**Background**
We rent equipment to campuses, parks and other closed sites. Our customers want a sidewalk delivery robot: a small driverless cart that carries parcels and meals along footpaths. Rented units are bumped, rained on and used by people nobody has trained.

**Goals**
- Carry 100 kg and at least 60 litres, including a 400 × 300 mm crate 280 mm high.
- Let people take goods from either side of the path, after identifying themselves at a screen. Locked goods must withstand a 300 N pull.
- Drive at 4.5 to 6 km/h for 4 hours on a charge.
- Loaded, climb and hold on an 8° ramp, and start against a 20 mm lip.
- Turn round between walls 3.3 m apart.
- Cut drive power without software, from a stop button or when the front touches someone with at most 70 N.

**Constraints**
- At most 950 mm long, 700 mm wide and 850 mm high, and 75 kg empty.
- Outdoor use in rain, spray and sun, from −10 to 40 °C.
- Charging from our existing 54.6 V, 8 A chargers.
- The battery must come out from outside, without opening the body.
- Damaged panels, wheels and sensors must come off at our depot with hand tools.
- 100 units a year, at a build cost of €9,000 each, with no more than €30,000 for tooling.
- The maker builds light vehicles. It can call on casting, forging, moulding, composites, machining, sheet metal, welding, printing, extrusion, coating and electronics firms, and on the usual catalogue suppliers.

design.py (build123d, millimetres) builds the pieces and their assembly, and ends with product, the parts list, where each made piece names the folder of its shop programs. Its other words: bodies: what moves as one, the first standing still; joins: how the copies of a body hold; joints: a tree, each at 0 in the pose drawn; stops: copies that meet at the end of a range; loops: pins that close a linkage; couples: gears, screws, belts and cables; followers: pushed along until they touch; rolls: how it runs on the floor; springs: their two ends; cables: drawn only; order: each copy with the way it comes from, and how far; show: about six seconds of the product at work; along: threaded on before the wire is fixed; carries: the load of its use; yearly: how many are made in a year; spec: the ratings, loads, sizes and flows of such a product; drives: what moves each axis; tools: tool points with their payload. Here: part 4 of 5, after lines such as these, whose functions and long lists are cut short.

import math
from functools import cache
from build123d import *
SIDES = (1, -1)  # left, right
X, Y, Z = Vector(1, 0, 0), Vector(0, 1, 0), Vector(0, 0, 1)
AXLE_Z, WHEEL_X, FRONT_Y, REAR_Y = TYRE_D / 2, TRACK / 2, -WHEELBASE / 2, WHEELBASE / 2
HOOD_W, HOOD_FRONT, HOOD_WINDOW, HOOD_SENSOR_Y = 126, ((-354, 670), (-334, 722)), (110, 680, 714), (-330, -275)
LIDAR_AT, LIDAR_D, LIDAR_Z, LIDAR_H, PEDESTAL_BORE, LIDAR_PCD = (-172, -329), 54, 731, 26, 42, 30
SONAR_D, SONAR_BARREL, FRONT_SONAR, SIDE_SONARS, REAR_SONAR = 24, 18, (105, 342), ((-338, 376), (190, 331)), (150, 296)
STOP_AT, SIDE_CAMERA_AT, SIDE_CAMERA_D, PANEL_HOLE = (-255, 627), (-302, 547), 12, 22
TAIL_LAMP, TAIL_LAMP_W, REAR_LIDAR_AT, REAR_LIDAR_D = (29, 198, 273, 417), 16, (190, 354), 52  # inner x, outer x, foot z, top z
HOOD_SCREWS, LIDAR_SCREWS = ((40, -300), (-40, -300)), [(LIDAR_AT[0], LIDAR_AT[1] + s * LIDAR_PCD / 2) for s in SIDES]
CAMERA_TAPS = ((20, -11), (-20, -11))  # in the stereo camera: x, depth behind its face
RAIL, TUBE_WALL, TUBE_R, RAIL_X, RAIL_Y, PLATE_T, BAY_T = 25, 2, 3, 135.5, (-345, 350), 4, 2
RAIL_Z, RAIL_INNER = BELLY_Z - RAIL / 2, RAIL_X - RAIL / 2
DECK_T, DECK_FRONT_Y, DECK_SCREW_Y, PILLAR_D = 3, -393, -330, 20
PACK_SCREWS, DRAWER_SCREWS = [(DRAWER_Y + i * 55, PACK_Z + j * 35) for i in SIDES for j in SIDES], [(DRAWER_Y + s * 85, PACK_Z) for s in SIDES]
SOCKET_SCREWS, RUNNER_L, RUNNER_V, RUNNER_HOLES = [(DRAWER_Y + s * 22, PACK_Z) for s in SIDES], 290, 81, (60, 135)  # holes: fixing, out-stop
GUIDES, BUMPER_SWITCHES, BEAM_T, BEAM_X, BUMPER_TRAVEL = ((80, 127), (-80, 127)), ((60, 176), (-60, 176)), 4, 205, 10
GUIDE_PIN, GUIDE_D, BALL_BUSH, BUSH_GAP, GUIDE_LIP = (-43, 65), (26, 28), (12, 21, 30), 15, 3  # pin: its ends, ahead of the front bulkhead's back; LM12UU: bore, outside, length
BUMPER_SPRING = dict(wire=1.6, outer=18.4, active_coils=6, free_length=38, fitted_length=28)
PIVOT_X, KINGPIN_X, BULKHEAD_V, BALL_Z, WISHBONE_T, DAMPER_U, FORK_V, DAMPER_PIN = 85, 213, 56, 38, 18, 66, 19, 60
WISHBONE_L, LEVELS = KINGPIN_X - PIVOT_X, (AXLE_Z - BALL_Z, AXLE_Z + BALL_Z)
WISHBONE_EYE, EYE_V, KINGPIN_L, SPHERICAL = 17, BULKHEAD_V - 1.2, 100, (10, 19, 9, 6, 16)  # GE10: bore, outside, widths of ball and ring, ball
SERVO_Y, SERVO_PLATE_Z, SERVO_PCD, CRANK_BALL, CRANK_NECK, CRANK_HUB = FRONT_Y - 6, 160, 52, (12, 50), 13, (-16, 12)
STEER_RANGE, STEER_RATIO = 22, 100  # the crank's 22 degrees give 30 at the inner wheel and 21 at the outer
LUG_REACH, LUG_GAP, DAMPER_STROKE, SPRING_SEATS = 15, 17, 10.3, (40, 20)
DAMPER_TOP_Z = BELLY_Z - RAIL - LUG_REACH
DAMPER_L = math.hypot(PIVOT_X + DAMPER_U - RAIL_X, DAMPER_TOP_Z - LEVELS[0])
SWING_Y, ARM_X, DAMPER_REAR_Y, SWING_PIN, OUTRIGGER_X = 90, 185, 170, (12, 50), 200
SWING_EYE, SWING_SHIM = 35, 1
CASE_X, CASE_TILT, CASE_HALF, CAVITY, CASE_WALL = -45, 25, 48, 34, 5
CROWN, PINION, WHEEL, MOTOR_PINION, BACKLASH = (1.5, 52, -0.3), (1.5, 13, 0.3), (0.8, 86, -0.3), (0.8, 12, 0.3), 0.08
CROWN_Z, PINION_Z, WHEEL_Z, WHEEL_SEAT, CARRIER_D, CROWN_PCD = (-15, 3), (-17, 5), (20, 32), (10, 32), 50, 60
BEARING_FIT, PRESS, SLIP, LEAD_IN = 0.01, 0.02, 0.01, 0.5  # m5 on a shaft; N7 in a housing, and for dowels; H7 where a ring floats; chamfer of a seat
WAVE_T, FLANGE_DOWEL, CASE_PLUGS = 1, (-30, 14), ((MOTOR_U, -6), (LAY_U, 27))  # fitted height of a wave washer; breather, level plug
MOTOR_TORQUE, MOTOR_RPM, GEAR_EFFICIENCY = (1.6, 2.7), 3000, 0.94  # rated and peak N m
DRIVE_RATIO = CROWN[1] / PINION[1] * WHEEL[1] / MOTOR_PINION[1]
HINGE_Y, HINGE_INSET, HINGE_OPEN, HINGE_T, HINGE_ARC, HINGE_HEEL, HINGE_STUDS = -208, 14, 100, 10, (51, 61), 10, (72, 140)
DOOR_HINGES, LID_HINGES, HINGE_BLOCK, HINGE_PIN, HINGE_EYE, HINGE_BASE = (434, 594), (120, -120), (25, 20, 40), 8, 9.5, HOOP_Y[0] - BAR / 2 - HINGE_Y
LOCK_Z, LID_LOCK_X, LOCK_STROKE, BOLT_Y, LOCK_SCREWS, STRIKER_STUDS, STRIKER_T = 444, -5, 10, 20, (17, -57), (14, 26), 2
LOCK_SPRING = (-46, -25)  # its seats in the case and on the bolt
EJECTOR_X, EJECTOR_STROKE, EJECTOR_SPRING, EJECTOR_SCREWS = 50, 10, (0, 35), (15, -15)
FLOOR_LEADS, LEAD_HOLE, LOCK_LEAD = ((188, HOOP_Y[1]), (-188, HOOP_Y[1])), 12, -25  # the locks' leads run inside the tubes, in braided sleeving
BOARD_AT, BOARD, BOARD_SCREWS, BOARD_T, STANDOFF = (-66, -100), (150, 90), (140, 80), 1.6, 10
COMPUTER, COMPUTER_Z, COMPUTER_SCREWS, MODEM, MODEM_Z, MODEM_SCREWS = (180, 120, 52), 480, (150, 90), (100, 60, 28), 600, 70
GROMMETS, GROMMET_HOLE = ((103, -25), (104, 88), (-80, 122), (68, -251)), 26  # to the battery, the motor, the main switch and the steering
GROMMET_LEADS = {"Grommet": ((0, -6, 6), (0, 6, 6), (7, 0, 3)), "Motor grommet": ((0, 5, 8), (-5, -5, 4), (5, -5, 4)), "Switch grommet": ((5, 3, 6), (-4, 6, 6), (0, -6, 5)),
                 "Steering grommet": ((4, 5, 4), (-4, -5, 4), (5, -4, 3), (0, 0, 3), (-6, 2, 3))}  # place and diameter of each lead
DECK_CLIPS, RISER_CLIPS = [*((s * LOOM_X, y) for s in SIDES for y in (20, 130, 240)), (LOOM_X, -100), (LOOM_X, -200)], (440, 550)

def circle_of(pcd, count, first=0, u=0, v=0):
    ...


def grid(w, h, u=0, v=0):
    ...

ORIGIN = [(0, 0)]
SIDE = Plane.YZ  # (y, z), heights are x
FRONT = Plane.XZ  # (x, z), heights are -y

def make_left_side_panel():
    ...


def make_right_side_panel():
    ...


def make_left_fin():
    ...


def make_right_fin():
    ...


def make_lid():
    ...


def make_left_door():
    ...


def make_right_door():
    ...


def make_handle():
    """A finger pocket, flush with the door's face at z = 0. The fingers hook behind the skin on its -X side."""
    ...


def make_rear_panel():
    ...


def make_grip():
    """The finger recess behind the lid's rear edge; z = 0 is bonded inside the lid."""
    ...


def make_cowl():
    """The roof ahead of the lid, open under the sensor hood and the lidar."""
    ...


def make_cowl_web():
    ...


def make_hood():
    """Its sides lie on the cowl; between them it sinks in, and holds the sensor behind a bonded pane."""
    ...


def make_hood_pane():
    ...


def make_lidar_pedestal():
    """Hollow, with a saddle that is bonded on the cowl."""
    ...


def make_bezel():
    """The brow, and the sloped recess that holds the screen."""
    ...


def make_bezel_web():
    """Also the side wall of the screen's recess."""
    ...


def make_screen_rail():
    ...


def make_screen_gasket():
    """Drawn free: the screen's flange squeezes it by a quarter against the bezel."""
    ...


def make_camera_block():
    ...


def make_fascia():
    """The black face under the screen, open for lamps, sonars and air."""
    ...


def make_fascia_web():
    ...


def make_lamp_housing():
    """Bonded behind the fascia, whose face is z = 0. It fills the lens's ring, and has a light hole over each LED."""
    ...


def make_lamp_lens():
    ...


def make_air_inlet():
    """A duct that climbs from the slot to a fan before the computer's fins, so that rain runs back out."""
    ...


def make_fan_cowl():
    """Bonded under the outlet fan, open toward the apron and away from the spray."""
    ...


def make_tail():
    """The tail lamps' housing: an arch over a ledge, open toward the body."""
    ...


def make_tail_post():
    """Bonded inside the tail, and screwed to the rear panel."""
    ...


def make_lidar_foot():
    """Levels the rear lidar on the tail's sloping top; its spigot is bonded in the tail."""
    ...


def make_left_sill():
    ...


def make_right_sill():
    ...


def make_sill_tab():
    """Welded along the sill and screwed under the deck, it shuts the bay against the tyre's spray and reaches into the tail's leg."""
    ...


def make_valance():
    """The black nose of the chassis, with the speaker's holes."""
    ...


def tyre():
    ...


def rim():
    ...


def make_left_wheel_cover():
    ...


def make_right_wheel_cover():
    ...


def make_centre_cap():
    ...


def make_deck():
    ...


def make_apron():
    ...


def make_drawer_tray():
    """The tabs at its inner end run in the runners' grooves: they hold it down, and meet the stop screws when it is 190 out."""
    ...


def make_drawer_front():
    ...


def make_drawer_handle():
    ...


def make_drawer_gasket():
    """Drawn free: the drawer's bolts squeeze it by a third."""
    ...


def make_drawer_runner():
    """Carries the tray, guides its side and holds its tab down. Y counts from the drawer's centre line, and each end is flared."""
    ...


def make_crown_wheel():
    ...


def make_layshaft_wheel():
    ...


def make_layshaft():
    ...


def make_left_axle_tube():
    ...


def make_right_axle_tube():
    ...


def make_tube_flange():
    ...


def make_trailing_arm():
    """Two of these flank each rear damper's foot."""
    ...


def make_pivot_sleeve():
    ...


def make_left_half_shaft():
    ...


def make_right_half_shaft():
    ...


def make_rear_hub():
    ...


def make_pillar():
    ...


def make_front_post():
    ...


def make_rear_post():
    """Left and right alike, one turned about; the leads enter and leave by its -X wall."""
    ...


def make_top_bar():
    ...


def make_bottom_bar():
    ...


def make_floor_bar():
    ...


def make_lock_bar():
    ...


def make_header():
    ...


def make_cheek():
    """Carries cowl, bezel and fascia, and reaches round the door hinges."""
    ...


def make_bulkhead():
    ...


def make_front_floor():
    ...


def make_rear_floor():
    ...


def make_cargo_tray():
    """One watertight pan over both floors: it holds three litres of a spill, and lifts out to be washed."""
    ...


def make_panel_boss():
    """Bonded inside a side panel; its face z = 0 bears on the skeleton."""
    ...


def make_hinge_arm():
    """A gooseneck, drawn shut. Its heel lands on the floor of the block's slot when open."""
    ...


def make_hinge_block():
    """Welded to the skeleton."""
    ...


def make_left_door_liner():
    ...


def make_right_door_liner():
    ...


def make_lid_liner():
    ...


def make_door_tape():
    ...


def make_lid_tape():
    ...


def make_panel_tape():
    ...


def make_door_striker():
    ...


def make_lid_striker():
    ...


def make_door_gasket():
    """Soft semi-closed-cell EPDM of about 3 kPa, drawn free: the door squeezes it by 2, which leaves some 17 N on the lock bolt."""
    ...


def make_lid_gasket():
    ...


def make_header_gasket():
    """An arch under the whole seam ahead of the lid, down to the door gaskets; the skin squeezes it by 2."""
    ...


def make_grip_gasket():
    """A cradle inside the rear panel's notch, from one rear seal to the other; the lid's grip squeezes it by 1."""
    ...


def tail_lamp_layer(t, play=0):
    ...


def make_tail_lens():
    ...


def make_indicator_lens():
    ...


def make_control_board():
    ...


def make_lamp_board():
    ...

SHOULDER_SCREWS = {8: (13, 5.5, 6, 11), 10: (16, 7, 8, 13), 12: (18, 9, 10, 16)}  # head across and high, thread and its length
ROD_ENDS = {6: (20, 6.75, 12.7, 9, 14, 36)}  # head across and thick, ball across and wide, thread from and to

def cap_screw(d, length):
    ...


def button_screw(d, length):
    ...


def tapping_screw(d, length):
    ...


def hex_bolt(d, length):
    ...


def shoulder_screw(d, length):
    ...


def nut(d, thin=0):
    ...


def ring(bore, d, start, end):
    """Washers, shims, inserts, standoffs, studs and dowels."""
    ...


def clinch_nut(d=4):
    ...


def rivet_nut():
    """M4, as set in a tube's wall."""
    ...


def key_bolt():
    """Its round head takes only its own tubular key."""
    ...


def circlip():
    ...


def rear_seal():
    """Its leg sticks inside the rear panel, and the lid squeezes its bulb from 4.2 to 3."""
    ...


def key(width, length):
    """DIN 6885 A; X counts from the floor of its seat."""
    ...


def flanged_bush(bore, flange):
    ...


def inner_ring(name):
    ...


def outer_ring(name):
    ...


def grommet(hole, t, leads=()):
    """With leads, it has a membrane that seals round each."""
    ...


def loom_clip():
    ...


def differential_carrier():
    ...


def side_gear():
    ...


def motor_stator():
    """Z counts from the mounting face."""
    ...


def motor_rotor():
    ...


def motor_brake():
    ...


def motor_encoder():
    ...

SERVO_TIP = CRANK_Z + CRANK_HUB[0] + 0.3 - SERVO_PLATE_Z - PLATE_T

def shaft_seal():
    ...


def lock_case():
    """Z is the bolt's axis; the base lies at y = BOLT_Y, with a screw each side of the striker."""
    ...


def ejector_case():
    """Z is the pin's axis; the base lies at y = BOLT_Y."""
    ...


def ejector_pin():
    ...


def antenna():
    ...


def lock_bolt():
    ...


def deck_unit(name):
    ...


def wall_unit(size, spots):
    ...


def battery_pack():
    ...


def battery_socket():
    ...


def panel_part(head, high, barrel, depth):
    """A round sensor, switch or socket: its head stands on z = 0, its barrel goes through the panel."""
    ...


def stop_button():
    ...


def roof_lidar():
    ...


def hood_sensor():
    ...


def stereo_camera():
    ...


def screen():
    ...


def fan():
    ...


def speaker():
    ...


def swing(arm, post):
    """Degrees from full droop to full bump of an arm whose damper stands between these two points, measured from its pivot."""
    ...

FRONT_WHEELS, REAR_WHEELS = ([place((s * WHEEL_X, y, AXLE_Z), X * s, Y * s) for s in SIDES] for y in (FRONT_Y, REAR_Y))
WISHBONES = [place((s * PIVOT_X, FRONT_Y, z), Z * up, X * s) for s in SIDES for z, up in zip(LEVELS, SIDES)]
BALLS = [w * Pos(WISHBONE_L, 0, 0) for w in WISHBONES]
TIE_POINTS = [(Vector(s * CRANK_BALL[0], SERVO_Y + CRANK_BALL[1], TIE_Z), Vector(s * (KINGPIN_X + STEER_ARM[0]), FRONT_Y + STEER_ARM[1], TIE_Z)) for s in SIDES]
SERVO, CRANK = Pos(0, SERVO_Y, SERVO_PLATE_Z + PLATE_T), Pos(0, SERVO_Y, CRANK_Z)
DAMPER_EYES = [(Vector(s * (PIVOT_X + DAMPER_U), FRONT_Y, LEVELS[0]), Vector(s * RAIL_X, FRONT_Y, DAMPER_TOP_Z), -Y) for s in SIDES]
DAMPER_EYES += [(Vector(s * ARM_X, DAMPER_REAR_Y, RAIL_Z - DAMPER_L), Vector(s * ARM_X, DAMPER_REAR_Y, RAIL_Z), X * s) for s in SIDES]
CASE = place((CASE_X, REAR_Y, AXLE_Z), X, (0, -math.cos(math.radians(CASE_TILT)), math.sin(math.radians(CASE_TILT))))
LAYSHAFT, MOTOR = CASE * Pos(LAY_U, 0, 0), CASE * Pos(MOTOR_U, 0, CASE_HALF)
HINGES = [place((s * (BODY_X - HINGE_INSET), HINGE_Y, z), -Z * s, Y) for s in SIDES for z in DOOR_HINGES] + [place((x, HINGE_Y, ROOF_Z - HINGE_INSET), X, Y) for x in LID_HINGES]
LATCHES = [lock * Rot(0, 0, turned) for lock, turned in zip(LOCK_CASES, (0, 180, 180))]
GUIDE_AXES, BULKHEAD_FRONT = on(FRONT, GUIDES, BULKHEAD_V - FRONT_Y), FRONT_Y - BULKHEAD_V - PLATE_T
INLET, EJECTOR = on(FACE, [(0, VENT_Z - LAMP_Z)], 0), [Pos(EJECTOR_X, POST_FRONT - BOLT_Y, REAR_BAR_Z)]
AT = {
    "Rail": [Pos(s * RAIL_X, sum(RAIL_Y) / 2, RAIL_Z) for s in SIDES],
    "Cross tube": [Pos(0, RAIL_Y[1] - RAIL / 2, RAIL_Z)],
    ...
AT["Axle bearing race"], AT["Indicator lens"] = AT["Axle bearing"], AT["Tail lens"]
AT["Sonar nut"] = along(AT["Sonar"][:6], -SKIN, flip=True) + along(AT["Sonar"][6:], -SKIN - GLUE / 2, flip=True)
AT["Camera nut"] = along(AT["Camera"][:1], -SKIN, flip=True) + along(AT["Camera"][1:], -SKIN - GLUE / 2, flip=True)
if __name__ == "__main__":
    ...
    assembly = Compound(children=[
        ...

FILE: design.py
        AT["Carrier wave washer"][0] * ring(33, 36.5, 0, WAVE_T),  # Carrier wave washer-1
        AT["Layshaft wave washer"][0] * ring(23, 27.5, 0, WAVE_T),  # Layshaft wave washer-1
        *[at * ring(0, 4, 0, 12) for at in AT["Flange dowel"]],  # Flange dowel
        AT["Differential"][0] * differential_carrier(),  # Differential-1
        AT["Crown wheel"][0] * make_crown_wheel(),  # Crown wheel-1
        *[at * cap_screw(4, 25) for at in AT["Crown screw"]],  # Crown screw
        *[at * side_gear() for at in AT["Side gear"]],  # Side gear
        *[at * outer_ring("6805") for at in AT["Carrier bearing"]],  # Carrier bearing
        *[at * inner_ring("6805") for at in AT["Carrier bearing race"]],  # Carrier bearing race
        AT["Layshaft"][0] * make_layshaft(),  # Layshaft-1
        AT["Layshaft wheel"][0] * make_layshaft_wheel(),  # Layshaft wheel-1
        AT["Layshaft key"][0] * key(5, 20),  # Layshaft key-1
        AT["Layshaft shim"][0] * ring(12.05, 18, 0, CAVITY - WHEEL_Z[1]),  # Layshaft shim-1
        *[at * outer_ring("6001") for at in AT["Layshaft bearing"]],  # Layshaft bearing
        *[at * inner_ring("6001") for at in AT["Layshaft bearing race"]],  # Layshaft bearing race
        AT["Drive motor"][0] * motor_stator(),  # Drive motor-1
        AT["Drive rotor"][0] * motor_rotor(),  # Drive rotor-1
        AT["Motor brake"][0] * motor_brake(),  # Motor brake-1
        AT["Motor encoder"][0] * motor_encoder(),  # Motor encoder-1
        *[at * cap_screw(6, 20) for at in AT["Motor screw"]],  # Motor screw
        AT["Left axle tube"][0] * make_left_axle_tube(),  # Left axle tube-1
        AT["Right axle tube"][0] * make_right_axle_tube(),  # Right axle tube-1
        *[at * make_tube_flange() for at in AT["Tube flange"]],  # Tube flange
        *[at * cap_screw(6, 16) for at in AT["Flange screw"]],  # Flange screw
        *[at * make_trailing_arm() for at in AT["Trailing arm"]],  # Trailing arm
        *[at * make_pivot_sleeve() for at in AT["Pivot sleeve"]],  # Pivot sleeve
        *[at * flanged_bush(12, 20) for at in AT["Pivot bush"]],  # Pivot bush
        *[at * shoulder_screw(*SWING_PIN) for at in AT["Swing pin"]],  # Swing pin
        *[at * ring(12.05, 18, 0, SWING_SHIM) for at in AT["Swing shim"]],  # Swing shim
        AT["Left half shaft"][0] * make_left_half_shaft(),  # Left half shaft-1
        AT["Right half shaft"][0] * make_right_half_shaft(),  # Right half shaft-1
        *[at * outer_ring("6204") for at in AT["Axle bearing"]],  # Axle bearing
        *[at * circlip() for at in AT["Shaft circlip"]],  # Shaft circlip
        *[at * shaft_seal() for at in AT["Axle seal"]],  # Axle seal
        *[at * key(6, 25) for at in AT["Hub key"]],  # Hub key
        *[at * make_rear_hub() for at in AT["Rear hub"]],  # Rear hub
        *[at * ring(8.4, 30, 0, 2) for at in AT["Hub washer"]],  # Hub washer
        *[at * hex_bolt(8, 16) for at in AT["Hub bolt"]],  # Hub bolt
        *[at * rim() for at in AT["Rim"]],  # Rim
        *[at * tyre() for at in AT["Tyre"]],  # Tyre
        *[at * hex_bolt(8, 16) for at in AT["Wheel bolt"]],  # Wheel bolt
        *[at * make_left_wheel_cover() for at in AT["Left wheel cover"]],  # Left wheel cover
        *[at * make_right_wheel_cover() for at in AT["Right wheel cover"]],  # Right wheel cover
        *[at * make_centre_cap() for at in AT["Centre cap"]],  # Centre cap
        *[at * make_drawer_runner() for at in AT["Drawer runner"]],  # Drawer runner
        *[at * tapping_screw(3.5, 9.5) for at in AT["Runner screw"]],  # Runner screw
        AT["Drawer tray"][0] * make_drawer_tray(),  # Drawer tray-1
        AT["Drawer front"][0] * make_drawer_front(),  # Drawer front-1
        AT["Drawer handle"][0] * make_drawer_handle(),  # Drawer handle-1
        AT["Drawer gasket"][0] * make_drawer_gasket(),  # Drawer gasket-1
        *[at * tapping_screw(4.2, 38) for at in AT["Drawer stop"]],  # Drawer stop
        AT["Battery"][0] * battery_pack(),  # Battery-1
        *[at * button_screw(5, 10) for at in AT["Battery screw"]],  # Battery screw
        *[at * key_bolt() for at in AT["Drawer screw"]],  # Drawer screw
        *[at * clinch_nut(5) for at in AT["Drawer nut"]],  # Drawer nut
        AT["Battery socket"][0] * battery_socket(),  # Battery socket-1
        *[at * ring(0, 5, 0, 20) for at in AT["Battery contact"]],  # Battery contact
        *[at * button_screw(4, 8) for at in AT["Socket screw"]],  # Socket screw
        AT["Main switch"][0] * panel_part(30, 6, PANEL_HOLE, 40),  # Main switch-1
        AT["Charge socket"][0] * panel_part(30, 6, PANEL_HOLE, 25),  # Charge socket-1
        *[at * nut(22, 5) for at in AT["Panel nut"]],  # Panel nut
        AT["Deck"][0] * make_deck(),  # Deck-1
        *[at * tapping_screw(4.2, 13) for at in AT["Deck screw"]],  # Deck screw
        *[at * clinch_nut() for at in AT["Deck nut"]],  # Deck nut
        *[at * fan() for at in AT["Fan"]],  # Fan
        AT["Fan cowl"][0] * make_fan_cowl(),  # Fan cowl-1
        *[at * tapping_screw(4.2, 25) for at in AT["Duct screw"]],  # Duct screw
        *[at * button_screw(4, 20) for at in AT["Fan screw"]],  # Fan screw
        AT["Grommet"][0] * grommet(GROMMET_HOLE, DECK_T, GROMMET_LEADS["Grommet"]),  # Grommet-1
        AT["Motor grommet"][0] * grommet(GROMMET_HOLE, DECK_T, GROMMET_LEADS["Motor grommet"]),  # Motor grommet-1
        AT["Switch grommet"][0] * grommet(GROMMET_HOLE, DECK_T, GROMMET_LEADS["Switch grommet"]),  # Switch grommet-1
        AT["Steering grommet"][0] * grommet(GROMMET_HOLE, DECK_T, GROMMET_LEADS["Steering grommet"]),  # Steering grommet-1
        *[at * loom_clip() for at in AT["Loom clip"]],  # Loom clip
        AT["Drive controller"][0] * deck_unit("Drive controller"),  # Drive controller-1
        AT["24 V converter"][0] * deck_unit("24 V converter"),  # 24 V converter-1
        AT["12 V converter"][0] * deck_unit("12 V converter"),  # 12 V converter-1
        AT["Contactor"][0] * deck_unit("Contactor"),  # Contactor-1
        AT["Fuse holder"][0] * deck_unit("Fuse holder"),  # Fuse holder-1
        *[at * cap_screw(4, 8) for at in AT["Unit screw"]],  # Unit screw
        *[at * ring(3, 4.2, 0, STANDOFF) for at in AT["Board standoff"]],  # Board standoff
        AT["Control board"][0] * make_control_board(),  # Control board-1
        *[at * button_screw(3, 6) for at in AT["Board screw"]],  # Board screw
        AT["Valance"][0] * make_valance(),  # Valance-1
        AT["Speaker"][0] * speaker(),  # Speaker-1
        *[at * button_screw(4, 8) for at in AT["Valance screw"]],  # Valance screw
        AT["Left sill"][0] * make_left_sill(),  # Left sill-1
        AT["Right sill"][0] * make_right_sill(),  # Right sill-1
        *[at * make_sill_tab() for at in AT["Sill tab"]],  # Sill tab
        *[at * button_screw(4, 8) for at in AT["Sill screw"]],  # Sill screw
        AT["Apron"][0] * make_apron(),  # Apron-1
        *[at * tapping_screw(4.2, 9.5) for at in AT["Apron screw"]],  # Apron screw
        *[at * make_pillar() for at in AT["Pillar"]],  # Pillar
        *[at * cap_screw(6, 16) for at in AT["Pillar foot screw"]],  # Pillar foot screw
        *[at * cap_screw(6, 16) for at in AT["Pillar head screw"]],  # Pillar head screw
        *[at * make_floor_bar() for at in AT["Floor bar"]],  # Floor bar
        *[at * make_bottom_bar() for at in AT["Bottom bar"]],  # Bottom bar
        *[at * make_top_bar() for at in AT["Top bar"]],  # Top bar
        *[at * make_front_post() for at in AT["Front post"]],  # Front post
        *[at * make_rear_post() for at in AT["Rear post"]],  # Rear post
        AT["Lock bar"][0] * make_lock_bar(),  # Lock bar-1
        AT["Header"][0] * make_header(),  # Header-1
        *[at * make_cheek() for at in AT["Cheek"]],  # Cheek
        *[at * clinch_nut() for at in AT["Cheek nut"]],  # Cheek nut
        AT["Bulkhead"][0] * make_bulkhead(),  # Bulkhead-1
        *[at * tapping_screw(4.2, 9.5) for at in AT["Bulkhead screw"]],  # Bulkhead screw
        AT["Computer"][0] * wall_unit(COMPUTER, tuple(grid(*COMPUTER_SCREWS))),  # Computer-1
        AT["Modem"][0] * wall_unit(MODEM, tuple(circle_of(MODEM_SCREWS, 2))),  # Modem-1
        *[at * button_screw(4, 8) for at in AT["Computer screw"]],  # Computer screw
        AT["Front floor"][0] * make_front_floor(),  # Front floor-1
        AT["Rear floor"][0] * make_rear_floor(),  # Rear floor-1
        AT["Cargo tray"][0] * make_cargo_tray(),  # Cargo tray-1
        *[at * grommet(LEAD_HOLE, TUBE_WALL) for at in AT["Floor grommet"]],  # Floor grommet
        *[at * rivet_nut() for at in AT["Floor nut"]],  # Floor nut
        *[at * button_screw(4, 12) for at in AT["Floor screw"]],  # Floor screw
        *[at * make_hinge_block() for at in AT["Hinge block"]],  # Hinge block
        *[at * make_hinge_arm() for at in AT["Hinge arm"]],  # Hinge arm
        *[at * ring(HINGE_PIN - PRESS, HINGE_EYE, -HINGE_T / 2, HINGE_T / 2) for at in AT["Friction ring"]],  # Friction ring
        *[at * ring(0, HINGE_PIN, 0, HINGE_BLOCK[2]) for at in AT["Hinge pin"]],  # Hinge pin
        *[at * lock_case() for at in AT["Lock"]],  # Lock
        *[at * lock_bolt() for at in AT["Lock bolt"]],  # Lock bolt
        *[at * ring(7, 8, *LOCK_SPRING) for at in AT["Lock spring"]],  # Lock spring
        *[at * tapping_screw(4.2, 9.5) for at in AT["Lock screw"]],  # Lock screw
        AT["Ejector"][0] * ejector_case(),  # Ejector-1
        AT["Ejector pin"][0] * ejector_pin(),  # Ejector pin-1
        AT["Ejector spring"][0] * ring(6, 7.6, *EJECTOR_SPRING),  # Ejector spring-1
        *[at * tapping_screw(4.2, 9.5) for at in AT["Ejector screw"]],  # Ejector screw
        *[at * make_door_tape() for at in AT["Door tape"]],  # Door tape
        AT["Lid tape"][0] * make_lid_tape(),  # Lid tape-1
        AT["Panel tape"][0] * make_panel_tape(),  # Panel tape-1
        *[at * make_door_gasket() for at in AT["Door gasket"]],  # Door gasket
        *[at * make_lid_gasket() for at in AT["Lid gasket"]],  # Lid gasket
        AT["Header gasket"][0] * make_header_gasket(),  # Header gasket-1
        AT["Grip gasket"][0] * make_grip_gasket(),  # Grip gasket-1
        *[at * rear_seal() for at in AT["Rear seal"]],  # Rear seal
        AT["Left door"][0] * make_left_door(),  # Left door-1
        AT["Right door"][0] * make_right_door(),  # Right door-1
        AT["Lid"][0] * make_lid(),  # Lid-1
        AT["Left door liner"][0] * make_left_door_liner(),  # Left door liner-1
        AT["Right door liner"][0] * make_right_door_liner(),  # Right door liner-1
        AT["Lid liner"][0] * make_lid_liner(),  # Lid liner-1
        *[at * make_handle() for at in AT["Handle"]],  # Handle
        *[at * make_door_striker() for at in AT["Door striker"]],  # Door striker
        AT["Lid striker"][0] * make_lid_striker(),  # Lid striker-1
        *[at * ring(0, 4, 0, 20) for at in AT["Liner stud"]],  # Liner stud
        *[at * ring(0, 4, 0, 10) for at in AT["Striker stud"]],  # Striker stud
        *[at * nut(4) for at in AT["Liner nut"]],  # Liner nut
        AT["Left side panel"][0] * make_left_side_panel(),  # Left side panel-1
        AT["Right side panel"][0] * make_right_side_panel(),  # Right side panel-1
        AT["Left fin"][0] * make_left_fin(),  # Left fin-1
        AT["Right fin"][0] * make_right_fin(),  # Right fin-1
        AT["Rear panel"][0] * make_rear_panel(),  # Rear panel-1
        *[at * make_panel_boss() for at in AT["Panel boss"]],  # Panel boss
        *[at * ring(4, 5, -8, 0) for at in AT["Panel insert"]],  # Panel insert
        *[at * button_screw(4, 10) for at in AT["Panel screw"]],  # Panel screw
        AT["Stop button"][0] * stop_button(),  # Stop button-1
        AT["Stop ring"][0] * ring(36.4, 60, 0, 1),  # Stop ring-1
        *[at * panel_part(15, 2, SIDE_CAMERA_D, 22) for at in AT["Camera"]],  # Camera
        *[at * nut(12, 6) for at in AT["Camera nut"]],  # Camera nut
        *[at * panel_part(SONAR_D, 2, SONAR_BARREL, 18) for at in AT["Sonar"]],  # Sonar
        *[at * nut(18, 4) for at in AT["Sonar nut"]],  # Sonar nut
        AT["Grip"][0] * make_grip(),  # Grip-1
        AT["Cowl"][0] * make_cowl(),  # Cowl-1
        AT["Hood"][0] * make_hood(),  # Hood-1
        AT["Bezel"][0] * make_bezel(),  # Bezel-1
        AT["Camera block"][0] * make_camera_block(),  # Camera block-1
        AT["Fascia"][0] * make_fascia(),  # Fascia-1
        AT["Tail"][0] * make_tail(),  # Tail-1
        AT["Lidar foot"][0] * make_lidar_foot(),  # Lidar foot-1
        *[at * make_cowl_web() for at in AT["Cowl web"]],  # Cowl web
        *[at * make_bezel_web() for at in AT["Bezel web"]],  # Bezel web
        *[at * make_fascia_web() for at in AT["Fascia web"]],  # Fascia web
        *[at * make_screen_rail() for at in AT["Screen rail"]],  # Screen rail
        *[at * make_lamp_housing() for at in AT["Lamp housing"]],  # Lamp housing
        AT["Air inlet"][0] * make_air_inlet(),  # Air inlet-1
        *[at * make_tail_post() for at in AT["Tail post"]],  # Tail post
        *[at * button_screw(4, 8) for at in AT["Web screw"]],  # Web screw
        AT["Lidar pedestal"][0] * make_lidar_pedestal(),  # Lidar pedestal-1
        AT["Roof lidar"][0] * roof_lidar(),  # Roof lidar-1
        *[at * cap_screw(4, 10) for at in AT["Lidar screw"]],  # Lidar screw
        AT["Hood sensor"][0] * hood_sensor(),  # Hood sensor-1
        AT["Hood pane"][0] * make_hood_pane(),  # Hood pane-1
        AT["Antenna"][0] * antenna(),  # Antenna-1
        *[at * cap_screw(3, 8) for at in AT["Hood screw"]],  # Hood screw
        AT["Stereo camera"][0] * stereo_camera(),  # Stereo camera-1
        *[at * cap_screw(3, 10) for at in AT["Camera screw"]],  # Camera screw
        AT["Screen"][0] * screen(),  # Screen-1
        AT["Screen gasket"][0] * make_screen_gasket(),  # Screen gasket-1
        *[at * tapping_screw(2.9, 9.5) for at in AT["Screen screw"]],  # Screen screw
        *[at * make_lamp_lens() for at in AT["Lamp lens"]],  # Lamp lens
        *[at * make_lamp_board() for at in AT["Lamp board"]],  # Lamp board
        *[at * tapping_screw(2.9, 9.5) for at in AT["Lamp screw"]],  # Lamp screw
        *[at * tail_lamp_layer(2, 2) for at in AT["Tail light"]],  # Tail light
        *[at * make_tail_lens() for at in AT["Tail lens"]],  # Tail lens
        *[at * make_indicator_lens() for at in AT["Indicator lens"]],  # Indicator lens
        AT["Rear lidar"][0] * panel_part(REAR_LIDAR_D, 31, 10, 18),  # Rear lidar-1
        AT["Lidar nut"][0] * nut(10, 5),  # Lidar nut-1
        *[at * tapping_screw(4.2, 13) for at in AT["Tail screw"]],  # Tail screw
        *[at * inner_ring("6204") for at in AT["Axle bearing race"]],  # Axle bearing race
    ])


# ---------------------------------------------------------------- the product

BLACK, WHITE, GREY, PALE = "#1c1c1e paint", "#eeeeee paint", "#6c6e74 paint", "#c4c5c8 paint"
PITCH = {3: 0.5, 4: 0.7, 5: 0.8, 6: 1, 8: 1.25, 10: 1.5}
MOTOR_NAME = "brushless motor 48 V 500 W 3000 rpm with pinion shaft, Hall sensors, encoder and 2 Nm spring-applied brake 12 V 11 W, IP65"
SERVO_NAME = "servo actuator 48 V 80 W with 100:1 planetary reducer, absolute encoder and CAN driver, IP65"  # both hang in the road's spray
DIFFERENTIAL_NAME = "limited-slip bevel differential gearbox 50 mm, 80 Nm, clutches preloaded to 45 Nm"
DAMPER_NAME = "coil-over damper 140 x 8, stroke 20, 47 N/mm"
WHEEL_NAME = "pneumatic wheel 10 x 2.75 on a 4-bolt rim"
SOCKET_NAME = "blind-mate battery socket 60 V 50 A, self-aligning by 2 mm"
LOCK_NAME = "gear-motor bolt lock 12 V 18 W pulsed, spring return, 50 N over 10 mm, with position sensor and release eye"
BALL_JOINT_NAME = "ISO 12240-1 spherical plain bearing GE10, stainless with PTFE liner, 10 x 19 x 9"
EJECTOR_NAME = "spring ejector plunger, 35 N falling to 25 over 10 mm"


def made(material, finish, *names):
    return {name: {"folder": name.lower().replace(" ", "_"), "material": material, "finish": finish} for name in names}


def unit(name, finish, grams, material="steel", threads=()):
    return {"bought": name, "finish": finish, "material": material, "grams": grams, "threads": list(threads)}


def thread(male, d, pitch, start, end):
    return {"male": male, "d": d, "pitch": pitch, "from": start, "to": end}


def tapped(d, spots, start, end, plane=Plane.XY):
    return [thread(False, d, PITCH[d], *(tuple(plane.from_local_coords((u, v, h))) for h in (start, end))) for u, v in spots]


def shank(d, pitch):
    return thread(True, d, pitch, (-ROD_ENDS[d][4], 0, 0), (-ROD_ENDS[d][5], 0, 0))


def shoulder(d, length):
    head, high, m, tail = SHOULDER_SCREWS[d]
    grams = round(0.0062 * (d * d * length + head * head * high + m * m * tail))
    return unit(f"ISO 7379 shoulder screw {d} x {length} M{m}", "blackened steel", grams, threads=[thread(True, m, PITCH[m], (0, 0, -length), (0, 0, -length - tail))])


def every(*names):
    return [f"{name}-{k + 1}" for name in names for k in range(len(AT[name]))]


def share(k, parts, *names):
    """The copies of each piece that belong to the k-th of so many like groups."""
    return [copy for name in names for copy in every(name)[k * len(AT[name]) // parts:(k + 1) * len(AT[name]) // parts]]


def where(copy):
    name, _, number = copy.rpartition("-")
    return AT[name][int(number) - 1]


def axis_of(copy):
    return Plane(where(copy)).z_dir


def joined(how, firsts, seconds):
    """Joins each of the first copies to its share of the second."""
    return [[a, seconds[k * len(seconds) // len(firsts)], how] for k, a in enumerate(firsts)]


def put(copies, way=None, travel=40):
    return [{"put": [copies] if isinstance(copies, str) else list(copies), **({"from": way, "travel": travel} if way is not None else {})}]


def fit(copies, travel=30, way=1):
    """Each copy goes in along its own axis."""
    return [step for copy in copies for step in put(copy, axis_of(copy) * way, travel)]


def group(name, *steps):
    return [{"group": name, "steps": [step for run in steps for step in run]}]


def hinge(name, parent, body, at, axis, **more):
    return {"name": name, "type": "hinge", "on": parent, "moves": body, "at": at, "axis": axis, **more}


def slide(name, parent, body, at, axis, span):
    return hinge(name, parent, body, at, axis, type="slide", range=span)


PANEL_THREAD = thread(True, PANEL_HOLE, 1, (0, 0, 0), (0, 0, -18))
PIECES = {
    **made("mild steel S235", BLACK, "Rail", "Cross tube", "Outrigger", "Damper lug", "Battery bay", "Bay wall", "Pivot bar", "Front bulkhead", "Stay", "Servo ledge", "Servo plate", "Steering stop", "Bumper guide", "Bumper beam", "Left axle tube", "Right axle tube", "Tube flange", "Trailing arm", "Pivot sleeve", "Drawer tray", "Drawer front", "Drawer handle"),
    **made("steel C45", "zinc steel", "Stub axle", "Left half shaft", "Right half shaft", "Rear hub", "Steering crank"),
    **made("stainless steel 303", "stainless steel", "Hub spacer", "Kingpin spacer", "Kingpin collar", "Damper spacer", "Bush spacer", "Tie rod"),
    **made("case-hardening steel 16MnCr5", "steel", "Crown wheel", "Layshaft", "Layshaft wheel"),
    **made("stainless steel 304", "stainless steel", "Bumper spring", "Door striker", "Lid striker"),
    **made("aluminium 6061-T6", "black anodised aluminium", "Wishbone", "Knuckle", "Front hub", "Gear case", "Gear case cover"),
    **made("aluminium 6061-T6", "aluminium", "Pillar", "Hinge block"),
    **made("aluminium 7075-T6", "aluminium", "Hinge arm"),
    **made("aluminium 6063-T6", "aluminium", "Floor bar", "Bottom bar", "Top bar", "Front post", "Rear post", "Lock bar", "Header"),
    **made("aluminium 5052-H32", "aluminium", "Cheek", "Bulkhead", "Front floor", "Rear floor", "Left door liner", "Right door liner", "Lid liner"),
    **made("aluminium 5052-H32", BLACK, "Deck", "Apron", "Valance", "Left sill", "Right sill", "Sill tab"),
    **made("ASA", WHITE, "Left side panel", "Right side panel", "Lid", "Left door", "Right door", "Rear panel", "Cowl"),
    **made("ASA", GREY, "Bezel", "Bezel web"),
    **made("ASA", BLACK, "Fascia", "Tail"),
    **made("ASA", "white plastic", "Cowl web", "Fascia web"),
    **made("PA12", WHITE, "Hood", "Left fin", "Right fin", "Grip"),
    **made("PA12", PALE, "Left wheel cover", "Right wheel cover", "Lidar pedestal"),
    **made("PA12", GREY, "Camera block", "Centre cap"),
    **made("PA12", BLACK, "Lamp housing", "Lidar foot", "Handle"),
    **made("PA12", "white plastic", "Panel boss", "Screen rail", "Tail post"),
    **made("PA12", "black plastic", "Drawer runner", "Fan cowl"),
    **made("ABS", "grey plastic", "Cargo tray"),
    **made("ASA", "black plastic", "Air inlet"),
    **made("acrylic", "#2c2d31 plastic", "Hood pane"),
    **made("acrylic", "#ffffff plastic", "Lamp lens"),
    **made("acrylic", "#f03a14 plastic", "Tail lens", "Indicator lens"),
    **made("foam", "#b9bac6 plastic", "Bumper"),
    **made("foam", "black rubber", "Door gasket", "Lid gasket", "Header gasket", "Grip gasket", "Screen gasket", "Drawer gasket"),
    **made("foam", "grey rubber", "Door tape", "Lid tape", "Panel tape"),
    **made("FR4", "green", "Control board", "Lamp board"),
    "Bumper switch": unit("inductive proximity switch M12 x 1, 8 mm range, normally closed, 12 V 200 mA, IP67", "chrome", 28, "brass", [thread(True, 12, 1, (0, 0, -10), (0, 0, 45))]),
    "Bumper switch nut": {"bought": "ISO4035 M12x1"},
    "Ledge screw": {"bought": "ISO7380 M6x10"},
    "Ball bush": unit("sealed stainless linear ball bush LM12UU, 12 x 21 x 30", "stainless steel", 40),
    "Spring washer": unit("ISO 7092 washer 13 x 20 x 2", "stainless steel", 3),
    "Guide pin": unit("hardened stainless linear shaft 12 x 108, M8 stud and M6 tapped end", "stainless steel", 97, "stainless steel 420",
                      [thread(True, 8, PITCH[8], (0, 0, GUIDE_PIN[1]), (0, 0, GUIDE_PIN[1] + 12)), *tapped(6, ORIGIN, GUIDE_PIN[0], GUIDE_PIN[0] + 14)]),
    "Guide washer": unit("ISO 7093 washer 6.4 x 18 x 1.6", "zinc steel", 3),
    "Guide screw": {"bought": "ISO4762 M6x12"},
    "Guide pin nut": {"bought": "ISO4032 M8"},
    "Servo": unit(SERVO_NAME, "black anodised aluminium", 650, "aluminium", tapped(5, circle_of(SERVO_PCD, 4), 0, 10)),
    "Servo rotor": unit(SERVO_NAME, "steel", 140),
    "Servo output": unit(SERVO_NAME, "steel", 310, threads=tapped(6, ORIGIN, SERVO_TIP, SERVO_TIP + 14)),
    "Servo screw": {"bought": "ISO4762 M5x12"},
    "Crank key": unit("DIN 6885 A key 5 x 5 x 25", "steel", 5),
    "Crank washer": unit("ISO 7093 washer 6.4 x 18 x 1.6", "zinc steel", 3),
    "Crank screw": {"bought": "ISO4762 M6x12"},
    "Wishbone bush": unit("polymer flanged bush 8 x 10 x 10", "grey plastic", 1, "acetal (POM)"),
    "Wishbone pin": shoulder(8, 2 * (BULKHEAD_V + PLATE_T)),
    "Wishbone nut": {"bought": "ISO7040 M6"},
    "Ball joint": unit(BALL_JOINT_NAME, "stainless steel", 5),
    "Joint ball": unit(BALL_JOINT_NAME, "chrome", 7),
    "Kingpin": shoulder(10, KINGPIN_L),
    "Kingpin nut": {"bought": "ISO7040 M8"},
    "Tie rod end": unit("ISO 12240-4 rod end M6", "zinc steel", 14, threads=[shank(6, 1)]),
    "Tie rod ball": unit("ISO 12240-4 rod end M6", "chrome", 5),
    "Toe nut": {"bought": "ISO4035 M6"},
    "Tie rod screw": {"bought": "ISO4762 M6x20"},
    "Hub bearing": {"bought": "BEARING 6003"},
    "Hub bearing race": {"bought": "BEARING 6003"},
    "Stub washer": unit("ISO 7093 washer 8.4 x 24 x 2", "zinc steel", 6),
    "Stub bolt": {"bought": "ISO4017 M8x16"},
    "Damper": unit(DAMPER_NAME, "black anodised aluminium", 110, "aluminium"),
    "Damper rod": unit(DAMPER_NAME, "chrome", 70),
    "Damper spring": unit(DAMPER_NAME, BLACK, 95, "spring steel"),
    "Damper foot pin": shoulder(8, DAMPER_PIN),
    "Damper foot nut": {"bought": "ISO7040 M6"},
    "Damper pin": shoulder(8, LUG_GAP + 2 * PLATE_T),
    "Damper nut": {"bought": "ISO7040 M6"},
    "Case dowel": {"bought": "ISO2338 5x16"},
    "Case screw": {"bought": "ISO4762 M5x60"},
    "Breather": unit("membrane breather plug M8 with seal", "brass", 8, "brass", [thread(True, 8, PITCH[8], (0, 0, 0), (0, 0, -10))]),
    "Level plug": unit("screw plug M8 with seal", "zinc steel", 9, threads=[thread(True, 8, PITCH[8], (0, 0, 0), (0, 0, -10))]),
    "Carrier wave washer": unit("bearing wave washer for a 37 seat, 2.5 high when free, 60 N", "blackened steel", 1, "spring steel"),
    "Layshaft wave washer": unit("bearing wave washer for a 28 seat, 2.5 high when free, 50 N", "blackened steel", 1, "spring steel"),
    "Flange dowel": {"bought": "ISO2338 4x12"},
    "Differential": unit(DIFFERENTIAL_NAME, "steel", 420, threads=tapped(4, circle_of(CROWN_PCD, 6), CROWN_Z[0], CROWN_Z[0] - 7)),
    "Crown screw": {"bought": "ISO4762 M4x25"},
    "Side gear": unit(DIFFERENTIAL_NAME, "steel", 45),
    "Carrier bearing": {"bought": "BEARING 6805"},
    "Carrier bearing race": {"bought": "BEARING 6805"},
    "Layshaft key": unit("DIN 6885 A key 5 x 5 x 20", "steel", 4),
    "Layshaft shim": unit("DIN 988 shim 12 x 18 x 2", "steel", 2),
    "Layshaft bearing": {"bought": "BEARING 6001"},
    "Layshaft bearing race": {"bought": "BEARING 6001"},
    "Drive motor": unit(MOTOR_NAME, BLACK, 1650),
    "Drive rotor": unit(MOTOR_NAME, "steel", 700),
    "Motor brake": unit(MOTOR_NAME, "blackened steel", 650),
    "Motor encoder": unit(MOTOR_NAME, "black plastic", 40, "PA6"),
    "Motor screw": {"bought": "ISO4762 M6x20"},
    "Flange screw": {"bought": "ISO4762 M6x16"},
    "Pivot bush": unit("polymer flanged bush 12 x 14 x 10", "grey plastic", 1, "acetal (POM)"),
    "Swing pin": shoulder(*SWING_PIN),
    "Swing shim": unit("DIN 988 shim 12 x 18, chosen from 0.2 to 2 to suit the welded axle", "steel", 1),
    "Axle bearing": {"bought": "BEARING 6204"},
    "Shaft circlip": {**unit("DIN 471 circlip 20 x 1.2", "blackened steel", 1, "spring steel"), "flexible": True},
    "Axle seal": unit("lip seal 35 x 47 x 7", "black rubber", 12, "rubber NBR"),
    "Hub key": unit("DIN 6885 A key 6 x 6 x 25", "steel", 7),
    "Hub washer": unit("mudguard washer 8.4 x 30 x 2", "zinc steel", 10),
    "Hub bolt": {"bought": "ISO4017 M8x16"},
    "Rim": unit(WHEEL_NAME, BLACK, 480, "aluminium"),
    "Tyre": unit(WHEEL_NAME, "black rubber", 950, "rubber NR"),
    "Wheel bolt": {"bought": "ISO4017 M8x16", "finish": "#b8a02c paint"},
    "Runner screw": {"bought": "TAPPING 3.5x9.5"},
    "Battery": unit("lithium battery pack 48 V 20 Ah with protection board and thermistor", "#27508c plastic", 6500, "ABS", tapped(5, PACK_SCREWS, 0, 10, SIDE)),
    "Battery screw": {"bought": "ISO7380 M5x10"},
    "Drawer screw": unit("locking bolt M5 x 10 for a coded tubular key", "stainless steel", 9, threads=[thread(True, 5, PITCH[5], (0, 0, 0), (0, 0, -10))]),
    "Drawer stop": {"bought": "TAPPING 4.2x38"},
    "Drawer nut": {"bought": "CLINCH M5"},
    "Battery socket": unit(SOCKET_NAME, "black plastic", 55, "PA6", tapped(4, SOCKET_SCREWS, 0, -8, SIDE)),
    "Battery contact": unit(SOCKET_NAME, "brass", 3, "brass"),
    "Socket screw": {"bought": "ISO7380 M4x8"},
    "Main switch": unit("keyed main switch 60 V 40 A, IP67 front and back, with potted leads", "black plastic", 60, "PA6", [PANEL_THREAD]),
    "Charge socket": unit("charge socket 60 V 10 A with cap, IP67 front and back, with a potted lead", "black plastic", 30, "PA6", [PANEL_THREAD]),
    "Panel nut": unit("panel nut M22 x 1", "black plastic", 3, "PA6", [thread(False, PANEL_HOLE, 1, (0, 0, 0), (0, 0, 5))]),
    "Deck screw": {"bought": "TAPPING 4.2x13"},
    "Deck nut": {"bought": "CLINCH M4"},
    "Fan": unit("fan 60 x 15, 12 V 2 W, IP55, with finger guards", "black plastic", 50, "PA6"),
    "Fan screw": {"bought": "ISO7380 M4x20"},
    "Duct screw": {"bought": "TAPPING 4.2x25"},
    **{name: unit(f"membrane grommet for a 26 hole, IP67, pierced for its {len(leads)} leads", "black rubber", 4, "rubber EPDM") for name, leads in GROMMET_LEADS.items()},
    "Loom clip": unit("self-adhesive wire saddle 22 x 15", "black plastic", 2, "PA6"),
    "Drive controller": unit("brushless motor controller 48 V 30 A with CAN, and hard-wired enable and reverse-only inputs", "aluminium", 650, "aluminium"),
    "24 V converter": unit("DC-DC converter 48 V to 24 V 120 W", "aluminium", 270, "aluminium"),
    "12 V converter": unit("DC-DC converter 48 V to 12 V 120 W", "aluminium", 270, "aluminium"),
    "Contactor": unit("contactor 60 V 50 A, coil 12 V 2 W that pulls in at 8 V", "black plastic", 190, "PA6"),
    "Fuse holder": unit("fuse block with minus bus and fuses 58 V 40 A, 10 A, 10 A, 5 A and 2 A", "black plastic", 110, "PA6"),
    "Unit screw": {"bought": "ISO4762 M4x8"},
    "Board standoff": {"bought": "STANDOFF M3x10"},
    "Board screw": {"bought": "ISO7380 M3x6"},
    "Speaker": unit("weatherproof speaker 50 mm 8 ohm 3 W", "black plastic", 55, "ABS"),
    "Valance screw": {"bought": "ISO7380 M4x8"},
    "Sill screw": {"bought": "ISO7380 M4x8"},
    "Apron screw": {"bought": "TAPPING 4.2x9.5"},
    "Pillar foot screw": {"bought": "ISO4762 M6x16"},
    "Pillar head screw": {"bought": "ISO4762 M6x16"},
    "Cheek nut": {"bought": "CLINCH M4"},
    "Bulkhead screw": {"bought": "TAPPING 4.2x9.5"},
    "Computer": unit("fanless navigation computer 24 V 40 W with a second input, 12 V 5 A, fused to its powered sensor ports", "aluminium", 1300, "aluminium", tapped(4, grid(*COMPUTER_SCREWS), 0, 8)),
    "Modem": unit("5G modem with satellite receiver and inertial unit, 12 V 6 W", "aluminium", 220, "aluminium", tapped(4, circle_of(MODEM_SCREWS, 2), 0, 8)),
    "Computer screw": {"bought": "ISO7380 M4x8"},
    "Antenna": unit("adhesive combination antenna for 5G and GNSS, with two coaxial leads", "black plastic", 70, "ABS"),
    "Floor grommet": unit("grommet for a 12 hole", "black rubber", 1, "rubber EPDM"),
    "Floor nut": {**unit("flush-head rivet nut M4 for a 6 hole", "zinc steel", 1, threads=tapped(4, ORIGIN, 0, -10)), "set": True},
    "Floor screw": {"bought": "ISO7380 M4x12"},
    "Friction ring": unit("tolerance ring 8 x 9.5 x 10 for friction hinges, slips at 3 Nm", "stainless steel", 1, "spring steel"),
    "Hinge pin": {"bought": "ISO2338 8x40"},
    "Lock": unit(LOCK_NAME, "zinc steel", 140),
    "Lock bolt": unit(LOCK_NAME, "chrome", 24),
    "Lock spring": unit(LOCK_NAME, "stainless steel", 1, "spring steel"),
    "Lock screw": {"bought": "TAPPING 4.2x9.5"},
    "Ejector": unit(EJECTOR_NAME, "black plastic", 14, "PA6"),
    "Ejector pin": unit(EJECTOR_NAME, "black plastic", 3, "acetal (POM)"),
    "Ejector spring": unit(EJECTOR_NAME, "stainless steel", 2, "spring steel"),
    "Ejector screw": {"bought": "TAPPING 4.2x9.5"},
    "Rear seal": unit("self-adhesive EPDM sponge P-seal 5.5 x 14", "black rubber", 2, "foam"),
    "Liner stud": {"bought": "STUD M4x20"},
    "Striker stud": {"bought": "STUD M4x10"},
    "Liner nut": {"bought": "ISO10511 M4"},
    "Panel insert": {"bought": "INSERT M4x8"},
    "Panel screw": {"bought": "ISO7380 M4x10"},
    "Stop button": unit("red emergency stop button 22 mm, normally closed, 24 V 2 A", "#c8141e plastic", 45, "PA6", [PANEL_THREAD]),
    "Stop ring": unit("self-adhesive yellow ring 36 x 60 x 1 for an emergency stop button", "#f5c400 plastic", 2, "PC"),
    "Camera": unit("wide-angle camera 12 V 1 W, M12 x 1 with seal", "#55575c plastic", 12, "ABS", [thread(True, 12, 1, (0, 0, 0), (0, 0, -22))]),
    "Camera nut": {"bought": "ISO4035 M12x1"},
    "Sonar": unit("ultrasonic parking sensor 12 V 0.2 W, M18 x 1 with seal", "#a4a6aa plastic", 12, "ABS", [thread(True, 18, 1, (0, 0, 0), (0, 0, -18))]),
    "Sonar nut": unit("panel nut M18 x 1", "black plastic", 1, "PA6", [thread(False, 18, 1, (0, 0, 0), (0, 0, 4))]),
    "Web screw": {"bought": "ISO7380 M4x8"},
    "Roof lidar": unit("360 degree lidar 12 V 7 W", "#45464c plastic", 160, "PC", tapped(4, circle_of(LIDAR_PCD, 2, 90), -3, 9)),
    "Lidar screw": {"bought": "ISO4762 M4x10"},
    "Hood sensor": unit("solid-state lidar 12 V 9 W", "#2c2d31 plastic", 300, "aluminium", tapped(3, HOOD_SCREWS, HOOD_WINDOW[1], HOOD_WINDOW[1] + 8)),
    "Hood screw": {"bought": "ISO4762 M3x8"},
    "Stereo camera": unit("stereo camera USB 5 V 2 W", "#9a9da5 plastic", 70, "aluminium", tapped(3, CAMERA_TAPS, 13, 5, FRONT)),
    "Camera screw": {"bought": "ISO4762 M3x10"},

    "Screen": unit("11.6 inch open-frame touch screen 12 V 8 W, lit 256 x 144 behind bonded glass 284 x 158", "#676b76 plastic", 620, "glass"),
    "Screen screw": {"bought": "TAPPING 2.9x9.5"},
    "Lamp screw": {"bought": "TAPPING 2.9x9.5"},
    "Tail light": unit("red LED light strip 12 V 2 W", "#f03a14 plastic", 12, "PC"),
    "Rear lidar": unit("2D lidar 12 V 2 W on a hollow stud M10 x 1, with seal", "#8d8f92 plastic", 60, "PC", [thread(True, 10, 1, (0, 0, 0), (0, 0, -18))]),
    "Lidar nut": unit("panel nut M10 x 1", "zinc steel", 4, threads=[thread(False, 10, 1, (0, 0, 0), (0, 0, 5))]),
    "Tail screw": {"bought": "TAPPING 4.2x13"},
    "Axle bearing race": {"bought": "BEARING 6204"},
}

HANDS = ("left", "right")
WHEEL_NAMES = [f"{hand} {end} wheel" for end in ("front", "rear") for hand in HANDS]
CLOSURES = ("left door", "right door", "lid")
WHEEL_COVERS = ("Left wheel cover-1", "Right wheel cover-1", "Left wheel cover-2", "Right wheel cover-2")
FRONT_SWING = swing((DAMPER_U, 0), (RAIL_X - PIVOT_X, DAMPER_TOP_Z - LEVELS[0]))
REAR_SWING = swing((DAMPER_REAR_Y - SWING_Y, RAIL_Z - DAMPER_L - AXLE_Z), (DAMPER_REAR_Y - SWING_Y, RAIL_Z - AXLE_Z))
POCKETS = every("Handle", "Grip")

BODIES = {
    "frame": every("Rail"),
    "bumper": every("Bumper", "Bumper beam", "Guide pin", "Guide pin nut", "Guide washer", "Guide screw"),
    "ejector": every("Ejector pin"),
    "steering crank": every("Servo output", "Crank key", "Steering crank", "Crank washer", "Crank screw") + every("Tie rod ball", "Tie rod screw")[::2],
    "servo rotor": every("Servo rotor"),
    "rear axle": every("Gear case", "Gear case cover", "Case dowel", "Case screw", "Carrier bearing", "Layshaft bearing", "Drive motor", "Motor brake", "Motor encoder", "Motor screw", "Left axle tube",
                       "Right axle tube", "Tube flange", "Flange screw", "Trailing arm", "Pivot sleeve", "Pivot bush", "Axle bearing", "Axle seal",
                       "Breather", "Level plug", "Carrier wave washer", "Layshaft wave washer", "Flange dowel") + share(2, 3, "Damper pin", "Damper nut"),
    "differential": every("Differential", "Crown wheel", "Crown screw", "Carrier bearing race"),
    "layshaft": every("Layshaft", "Layshaft wheel", "Layshaft key", "Layshaft shim", "Layshaft bearing race"),
    "drive rotor": every("Drive rotor"),
}
# The springs are drawn at mid travel, where they stand under some 75 kg; empty, the body rides 15 higher
JOINTS = [
    slide("bumper", "frame", "bumper", GUIDE_AXES[0].position, Y, [0, BUMPER_TRAVEL]),
    {**slide("ejector", "frame", "ejector", EJECTOR[0].position, Z, [0, EJECTOR_STROKE]), "after": {"lid lock": LOCK_STROKE, "lid": 10}},
    hinge("steering", "frame", "steering crank", CRANK.position, Z, range=[-STEER_RANGE, STEER_RANGE]),
    hinge("servo rotor", "frame", "servo rotor", SERVO.position, Z),
    hinge("rear suspension", "frame", "rear axle", (0, SWING_Y, AXLE_Z), X, range=REAR_SWING, holds_by="load"),
    hinge("differential", "rear axle", "differential", CASE.position, X),
    hinge("layshaft", "rear axle", "layshaft", LAYSHAFT.position, X),
    hinge("drive rotor", "rear axle", "drive rotor", MOTOR.position, X),
]
STOPS = [{"joint": "bumper", "at": 0, "between": ["Guide washer-1", "Bumper guide-1"]}, {"joint": "bumper", "at": BUMPER_TRAVEL, "between": ["Bumper beam-1", "Bumper guide-1"]},
         *({"joint": "rear suspension", "at": end, "between": ["Damper rod-3", "Damper-3"]} for end in REAR_SWING)]
LOOPS, SPRINGS = [], [{"copy": c, "from": ["frame", where(c).position], "to": ["bumper", where(c).position - Y * BUMPER_SPRING["fitted_length"]]} for c in every("Bumper spring")]
SPRINGS.append({"copy": "Ejector spring-1", **{end: [body, EJECTOR[0].position + Z * z] for end, body, z in zip(("from", "to"), ("frame", "ejector"), EJECTOR_SPRING)}})

for k, (hand, s) in enumerate(zip(HANDS, SIDES)):
    lower, upper, knuckle, tie = (f"{hand} {link}" for link in ("lower wishbone", "upper wishbone", "knuckle", "tie rod"))
    arm = ("Wishbone", "Wishbone bush", "Ball joint")
    BODIES |= {
        lower: share(2 * k, 4, *arm) + share(k, 2, "Damper spacer", "Damper foot pin", "Damper foot nut"),
        upper: share(2 * k + 1, 4, *arm),
        knuckle: share(k, 2, "Knuckle", "Kingpin", "Kingpin nut", "Joint ball", "Kingpin spacer", "Kingpin collar", "Stub axle", "Hub bearing race", "Hub spacer", "Stub washer", "Stub bolt") + share(2 * k + 1, 4, "Tie rod ball", "Tie rod screw"),
        tie: share(k, 2, "Tie rod", "Tie rod end", "Toe nut"),
        WHEEL_NAMES[k]: share(k, 2, "Front hub", "Hub bearing"),
        WHEEL_NAMES[k + 2]: [f"{hand.title()} half shaft-1", *share(k, 2, "Side gear", "Axle bearing race", "Shaft circlip", "Hub key", "Rear hub", "Hub washer", "Hub bolt")],
    }
    JOINTS += [
        hinge(f"{hand} front suspension", "frame", lower, WISHBONES[2 * k].position, -Y * s, range=FRONT_SWING, holds_by="load"),
        hinge(upper, "frame", upper, WISHBONES[2 * k + 1].position, -Y * s),
        hinge(f"{hand} kingpin", lower, knuckle, BALLS[2 * k].position, Z, type="ball"),
        hinge(tie, "steering crank", tie, TIE_POINTS[k][0], TIE_POINTS[k][1] - TIE_POINTS[k][0], type="ball"),
        hinge(WHEEL_NAMES[k], knuckle, WHEEL_NAMES[k], FRONT_WHEELS[k].position, X),
        hinge(WHEEL_NAMES[k + 2], "rear axle", WHEEL_NAMES[k + 2], REAR_WHEELS[k].position, X),
    ]
    LOOPS += [{"between": [upper, knuckle], "at": BALLS[2 * k + 1].position, "axis": Z, "type": "ball"}, {"between": [tie, knuckle], "at": TIE_POINTS[k][1], "axis": Z, "type": "ball"}]
    STOPS += [{"joint": f"{hand} front suspension", "at": end, "between": share(k, 4, "Damper rod", "Damper")} for end in FRONT_SWING]

for k, (foot, head, axis) in enumerate(DAMPER_EYES):
    BODIES[WHEEL_NAMES[k]] += [*share(k, 4, "Rim", "Tyre", "Wheel bolt", "Centre cap"), WHEEL_COVERS[k]]
    damper, way = WHEEL_NAMES[k].replace("wheel", "damper"), (head - foot).normalized()
    BODIES |= {damper: share(k, 4, "Damper", "Damper spring"), f"{damper} rod": share(k, 4, "Damper rod")}
    JOINTS += [hinge(damper, f"{HANDS[k]} lower wishbone" if k < 2 else "rear axle", damper, foot, axis), hinge(f"{damper} rod", damper, f"{damper} rod", head, way, type="slide")]
    LOOPS.append({"between": [f"{damper} rod", "frame"], "at": head, "axis": axis})
    SPRINGS.append({"copy": f"Damper spring-{k + 1}", "from": [damper, foot + way * SPRING_SEATS[0]], "to": [f"{damper} rod", head - way * SPRING_SEATS[1]]})

STRIKERS, LINERS = every("Door striker", "Lid striker"), every("Left door liner", "Right door liner", "Lid liner")
SKINS, TAPES = every("Left door", "Right door", "Lid"), every("Door tape", "Lid tape")
for k, name in enumerate(CLOSURES):
    lock, bolt = f"{name} lock", f"Lock bolt-{k + 1}"
    BODIES |= {name: [SKINS[k], TAPES[k], LINERS[k], STRIKERS[k], *share(k, 3, "Hinge arm", "Friction ring", "Liner stud", "Striker stud", "Liner nut"), POCKETS[k]], lock: [bolt]}
    JOINTS += [slide(lock, "frame", lock, LATCHES[k].position, -axis_of(bolt), [0, LOCK_STROKE]),
               hinge(name, "frame", name, HINGES[2 * k].position, axis_of(f"Hinge arm-{2 * k + 1}"), range=[0, HINGE_OPEN], after={lock: LOCK_STROKE}, holds_by=share(2 * k, 6, "Friction ring", "Hinge pin"))]
    SPRINGS.append({"copy": f"Lock spring-{k + 1}", **{end: [body, (LATCHES[k] * Pos(0, 0, z)).position] for end, body, z in zip(("from", "to"), ("frame", lock), LOCK_SPRING)}})
    STOPS.append({"joint": name, "at": HINGE_OPEN, "between": share(2 * k, 6, "Hinge arm", "Hinge block")})

JOINS = [
    *joined("weld", every("Cross tube", "Battery bay", "Bay wall", "Front bulkhead"), ["Rail-1"]), *joined("weld", every("Cross tube", "Battery bay", "Bay wall", "Front bulkhead"), ["Rail-2"]),
    *joined("weld", every("Outrigger"), every("Rail")), *joined("weld", every("Damper lug"), every("Rail", "Outrigger")),
    *joined("weld", every("Bay wall", "Pivot bar"), every("Battery bay")), *joined("weld", every("Front bulkhead")[::-1], every("Servo ledge")), *joined("weld", every("Bumper guide"), ["Front bulkhead-1"]),
    *(j for plate in (*every("Front bulkhead"), "Bay wall-1") for j in joined("weld", every("Stay"), [plate])), ["Drawer handle-1", "Drawer front-1", "weld"],
    *joined("weld", every("Tube flange"), every("Left axle tube", "Right axle tube")), *joined("weld", every("Trailing arm"), every("Left axle tube", "Right axle tube")),
    *joined("weld", every("Trailing arm"), every("Pivot sleeve")), ["Drawer tray-1", "Drawer front-1", "weld"], *joined("weld", every("Sill tab"), every("Left sill", "Right sill")),
    *joined("weld", every("Steering stop"), every("Servo plate")), *joined("weld", every("Guide pin nut"), every("Bumper beam")), *joined("weld", every("Hinge block"), every("Front post", "Header")),
    *(j for bars in ("Bottom bar", "Top bar") for posts in ("Front post", "Rear post") for j in joined("weld", every(bars), every(posts))),
    *(j for bar, others in (("Floor bar-1", "Front post"), ("Floor bar-2", "Bottom bar"), ("Floor bar-3", "Rear post"), ("Lock bar-1", "Rear post"), ("Header-1", "Front post"), ("Header-1", "Cheek"), ("Floor bar-1", "Cheek"))
      for j in joined("weld", every(others), [bar])),
    *(j for inner, outer in (("Wishbone bush", "Wishbone"), ("Ball joint", "Wishbone"), ("Pivot bush", "Pivot sleeve"), ("Stub axle", "Knuckle"), ("Hub bearing", "Front hub"), ("Friction ring", "Hinge arm"),
                             ("Case dowel", "Gear case"), ("Carrier bearing race", "Differential"), ("Layshaft bearing race", "Layshaft"), ("Hinge pin", "Hinge block"),
                             ("Battery contact", "Battery socket")) for j in joined("press", every(inner), every(outer))),
    *(j for inner, outer in (("Board standoff", "Deck"), ("Deck nut", "Deck"), ("Cheek nut", "Cheek"), ("Drawer nut", "Battery bay"), *((name, "Deck") for name in GROMMET_LEADS),
                             ("Panel insert", "Panel boss")) for j in joined("press", every(inner), every(outer))),
    *joined("press", every("Liner stud"), LINERS), *joined("press", every("Striker stud"), LINERS),
    *joined("press", every("Floor grommet"), ["Floor bar-3"]), *([nut, f"Bottom bar-{k % 2 + 1}", "stake"] for k, nut in enumerate(every("Floor nut"))),
    *joined("press", every("Flange dowel"), every("Gear case", "Gear case cover")), *(["Cargo tray-1", floor, "rests"] for floor in every("Front floor", "Rear floor")),
    *(j for name in ("Axle bearing", "Axle seal") for j in joined("press", every(name), every("Left axle tube", "Right axle tube"))),
    *joined("press", every("Axle bearing race"), every("Left half shaft", "Right half shaft")), *joined("snap", every("Shaft circlip"), every("Left half shaft", "Right half shaft")),
    *joined("snap", WHEEL_COVERS, every("Rim")), *joined("glue", every("Centre cap"), WHEEL_COVERS),
    *joined("glue", LINERS, TAPES), *joined("glue", TAPES, SKINS), *joined("glue", POCKETS, SKINS),
    *joined("glue", every("Loom clip")[:len(DECK_CLIPS)] + every("Fan cowl"), every("Deck")), *joined("glue", every("Loom clip")[len(DECK_CLIPS):], every("Bulkhead")),
    ["Drawer gasket-1", "Battery bay-1", "glue"], ["Screen gasket-1", "Bezel-1", "glue"], ["Hood pane-1", "Hood-1", "glue"], ["Antenna-1", "Cowl-1", "glue"],
    *(j for names in (("Panel boss",), ("Left fin", "Right fin")) for j in joined("glue", every(*names), every("Left side panel", "Right side panel"))),
    ["Stop ring-1", "Left side panel-1", "glue"],
    *joined("glue", every("Door gasket"), every("Top bar")), *joined("glue", every("Lid gasket"), every("Top bar")), ["Header gasket-1", "Header-1", "glue"], *joined("glue", every("Rear seal", "Grip gasket"), every("Rear panel")),
    *joined("glue", every("Rear post") + ["Floor bar-3", "Lock bar-1", "Rear panel-1"], every("Panel tape")),
    *joined("glue", every("Cowl web", "Hood", "Lidar pedestal"), every("Cowl")), *joined("glue", every("Bezel web", "Screen rail", "Camera block"), every("Bezel")),
    *joined("glue", every("Fascia web", "Lamp housing", "Air inlet"), every("Fascia")), *joined("glue", every("Lamp lens"), every("Lamp housing")),
    *joined("glue", every("Tail light", "Tail post", "Lidar foot"), every("Tail")), *(j for lens in ("Tail lens", "Indicator lens") for j in joined("glue", every(lens), every("Tail light"))),
    ["Bumper-1", "Bumper beam-1", "glue"], ["Speaker-1", "Valance-1", "glue"],
]

COUPLES = [
    {"follows": "servo rotor", "drive": "steering", "ratio": STEER_RATIO, "between": ["Servo rotor-1", "Servo output-1"], "unit": True},
    *({"follows": wheel, "drive": "differential", "ratio": 1, "between": [side_gear, "Differential-1"], "unit": True} for wheel, side_gear in zip(WHEEL_NAMES[2:], every("Side gear"))),
    {"follows": "layshaft", "drive": "differential", "ratio": -CROWN[1] / PINION[1], "between": ["Layshaft-1", "Crown wheel-1"]},
    {"follows": "drive rotor", "drive": "layshaft", "ratio": -WHEEL[1] / MOTOR_PINION[1], "between": ["Drive rotor-1", "Layshaft wheel-1"]},
]
AXLE_RATED, AXLE_PEAK = (round(torque * DRIVE_RATIO * GEAR_EFFICIENCY) for torque in MOTOR_TORQUE)
# With one rear wheel in the air, the differential's clutches still pass 45 N m of drive or brake to the other
DRIVES = [
    {"joint": "differential", "by": ["Drive motor-1", "Drive rotor-1"], "rated": AXLE_RATED, "peak": AXLE_PEAK, "speed": round(6 * MOTOR_RPM / DRIVE_RATIO), "brake": True},
    {"joint": "steering", "by": ["Servo-1", "Servo rotor-1"], "rated": 20, "peak": 40, "speed": 60},
    *({"joint": f"{name} lock", "by": share(k, 3, "Lock", "Lock bolt"), "rated": 50, "peak": 70, "speed": 50} for k, name in enumerate(CLOSURES)),
]


def bearing(name, k):
    return [f"{name}-{k}", f"{name} race-{k}"]
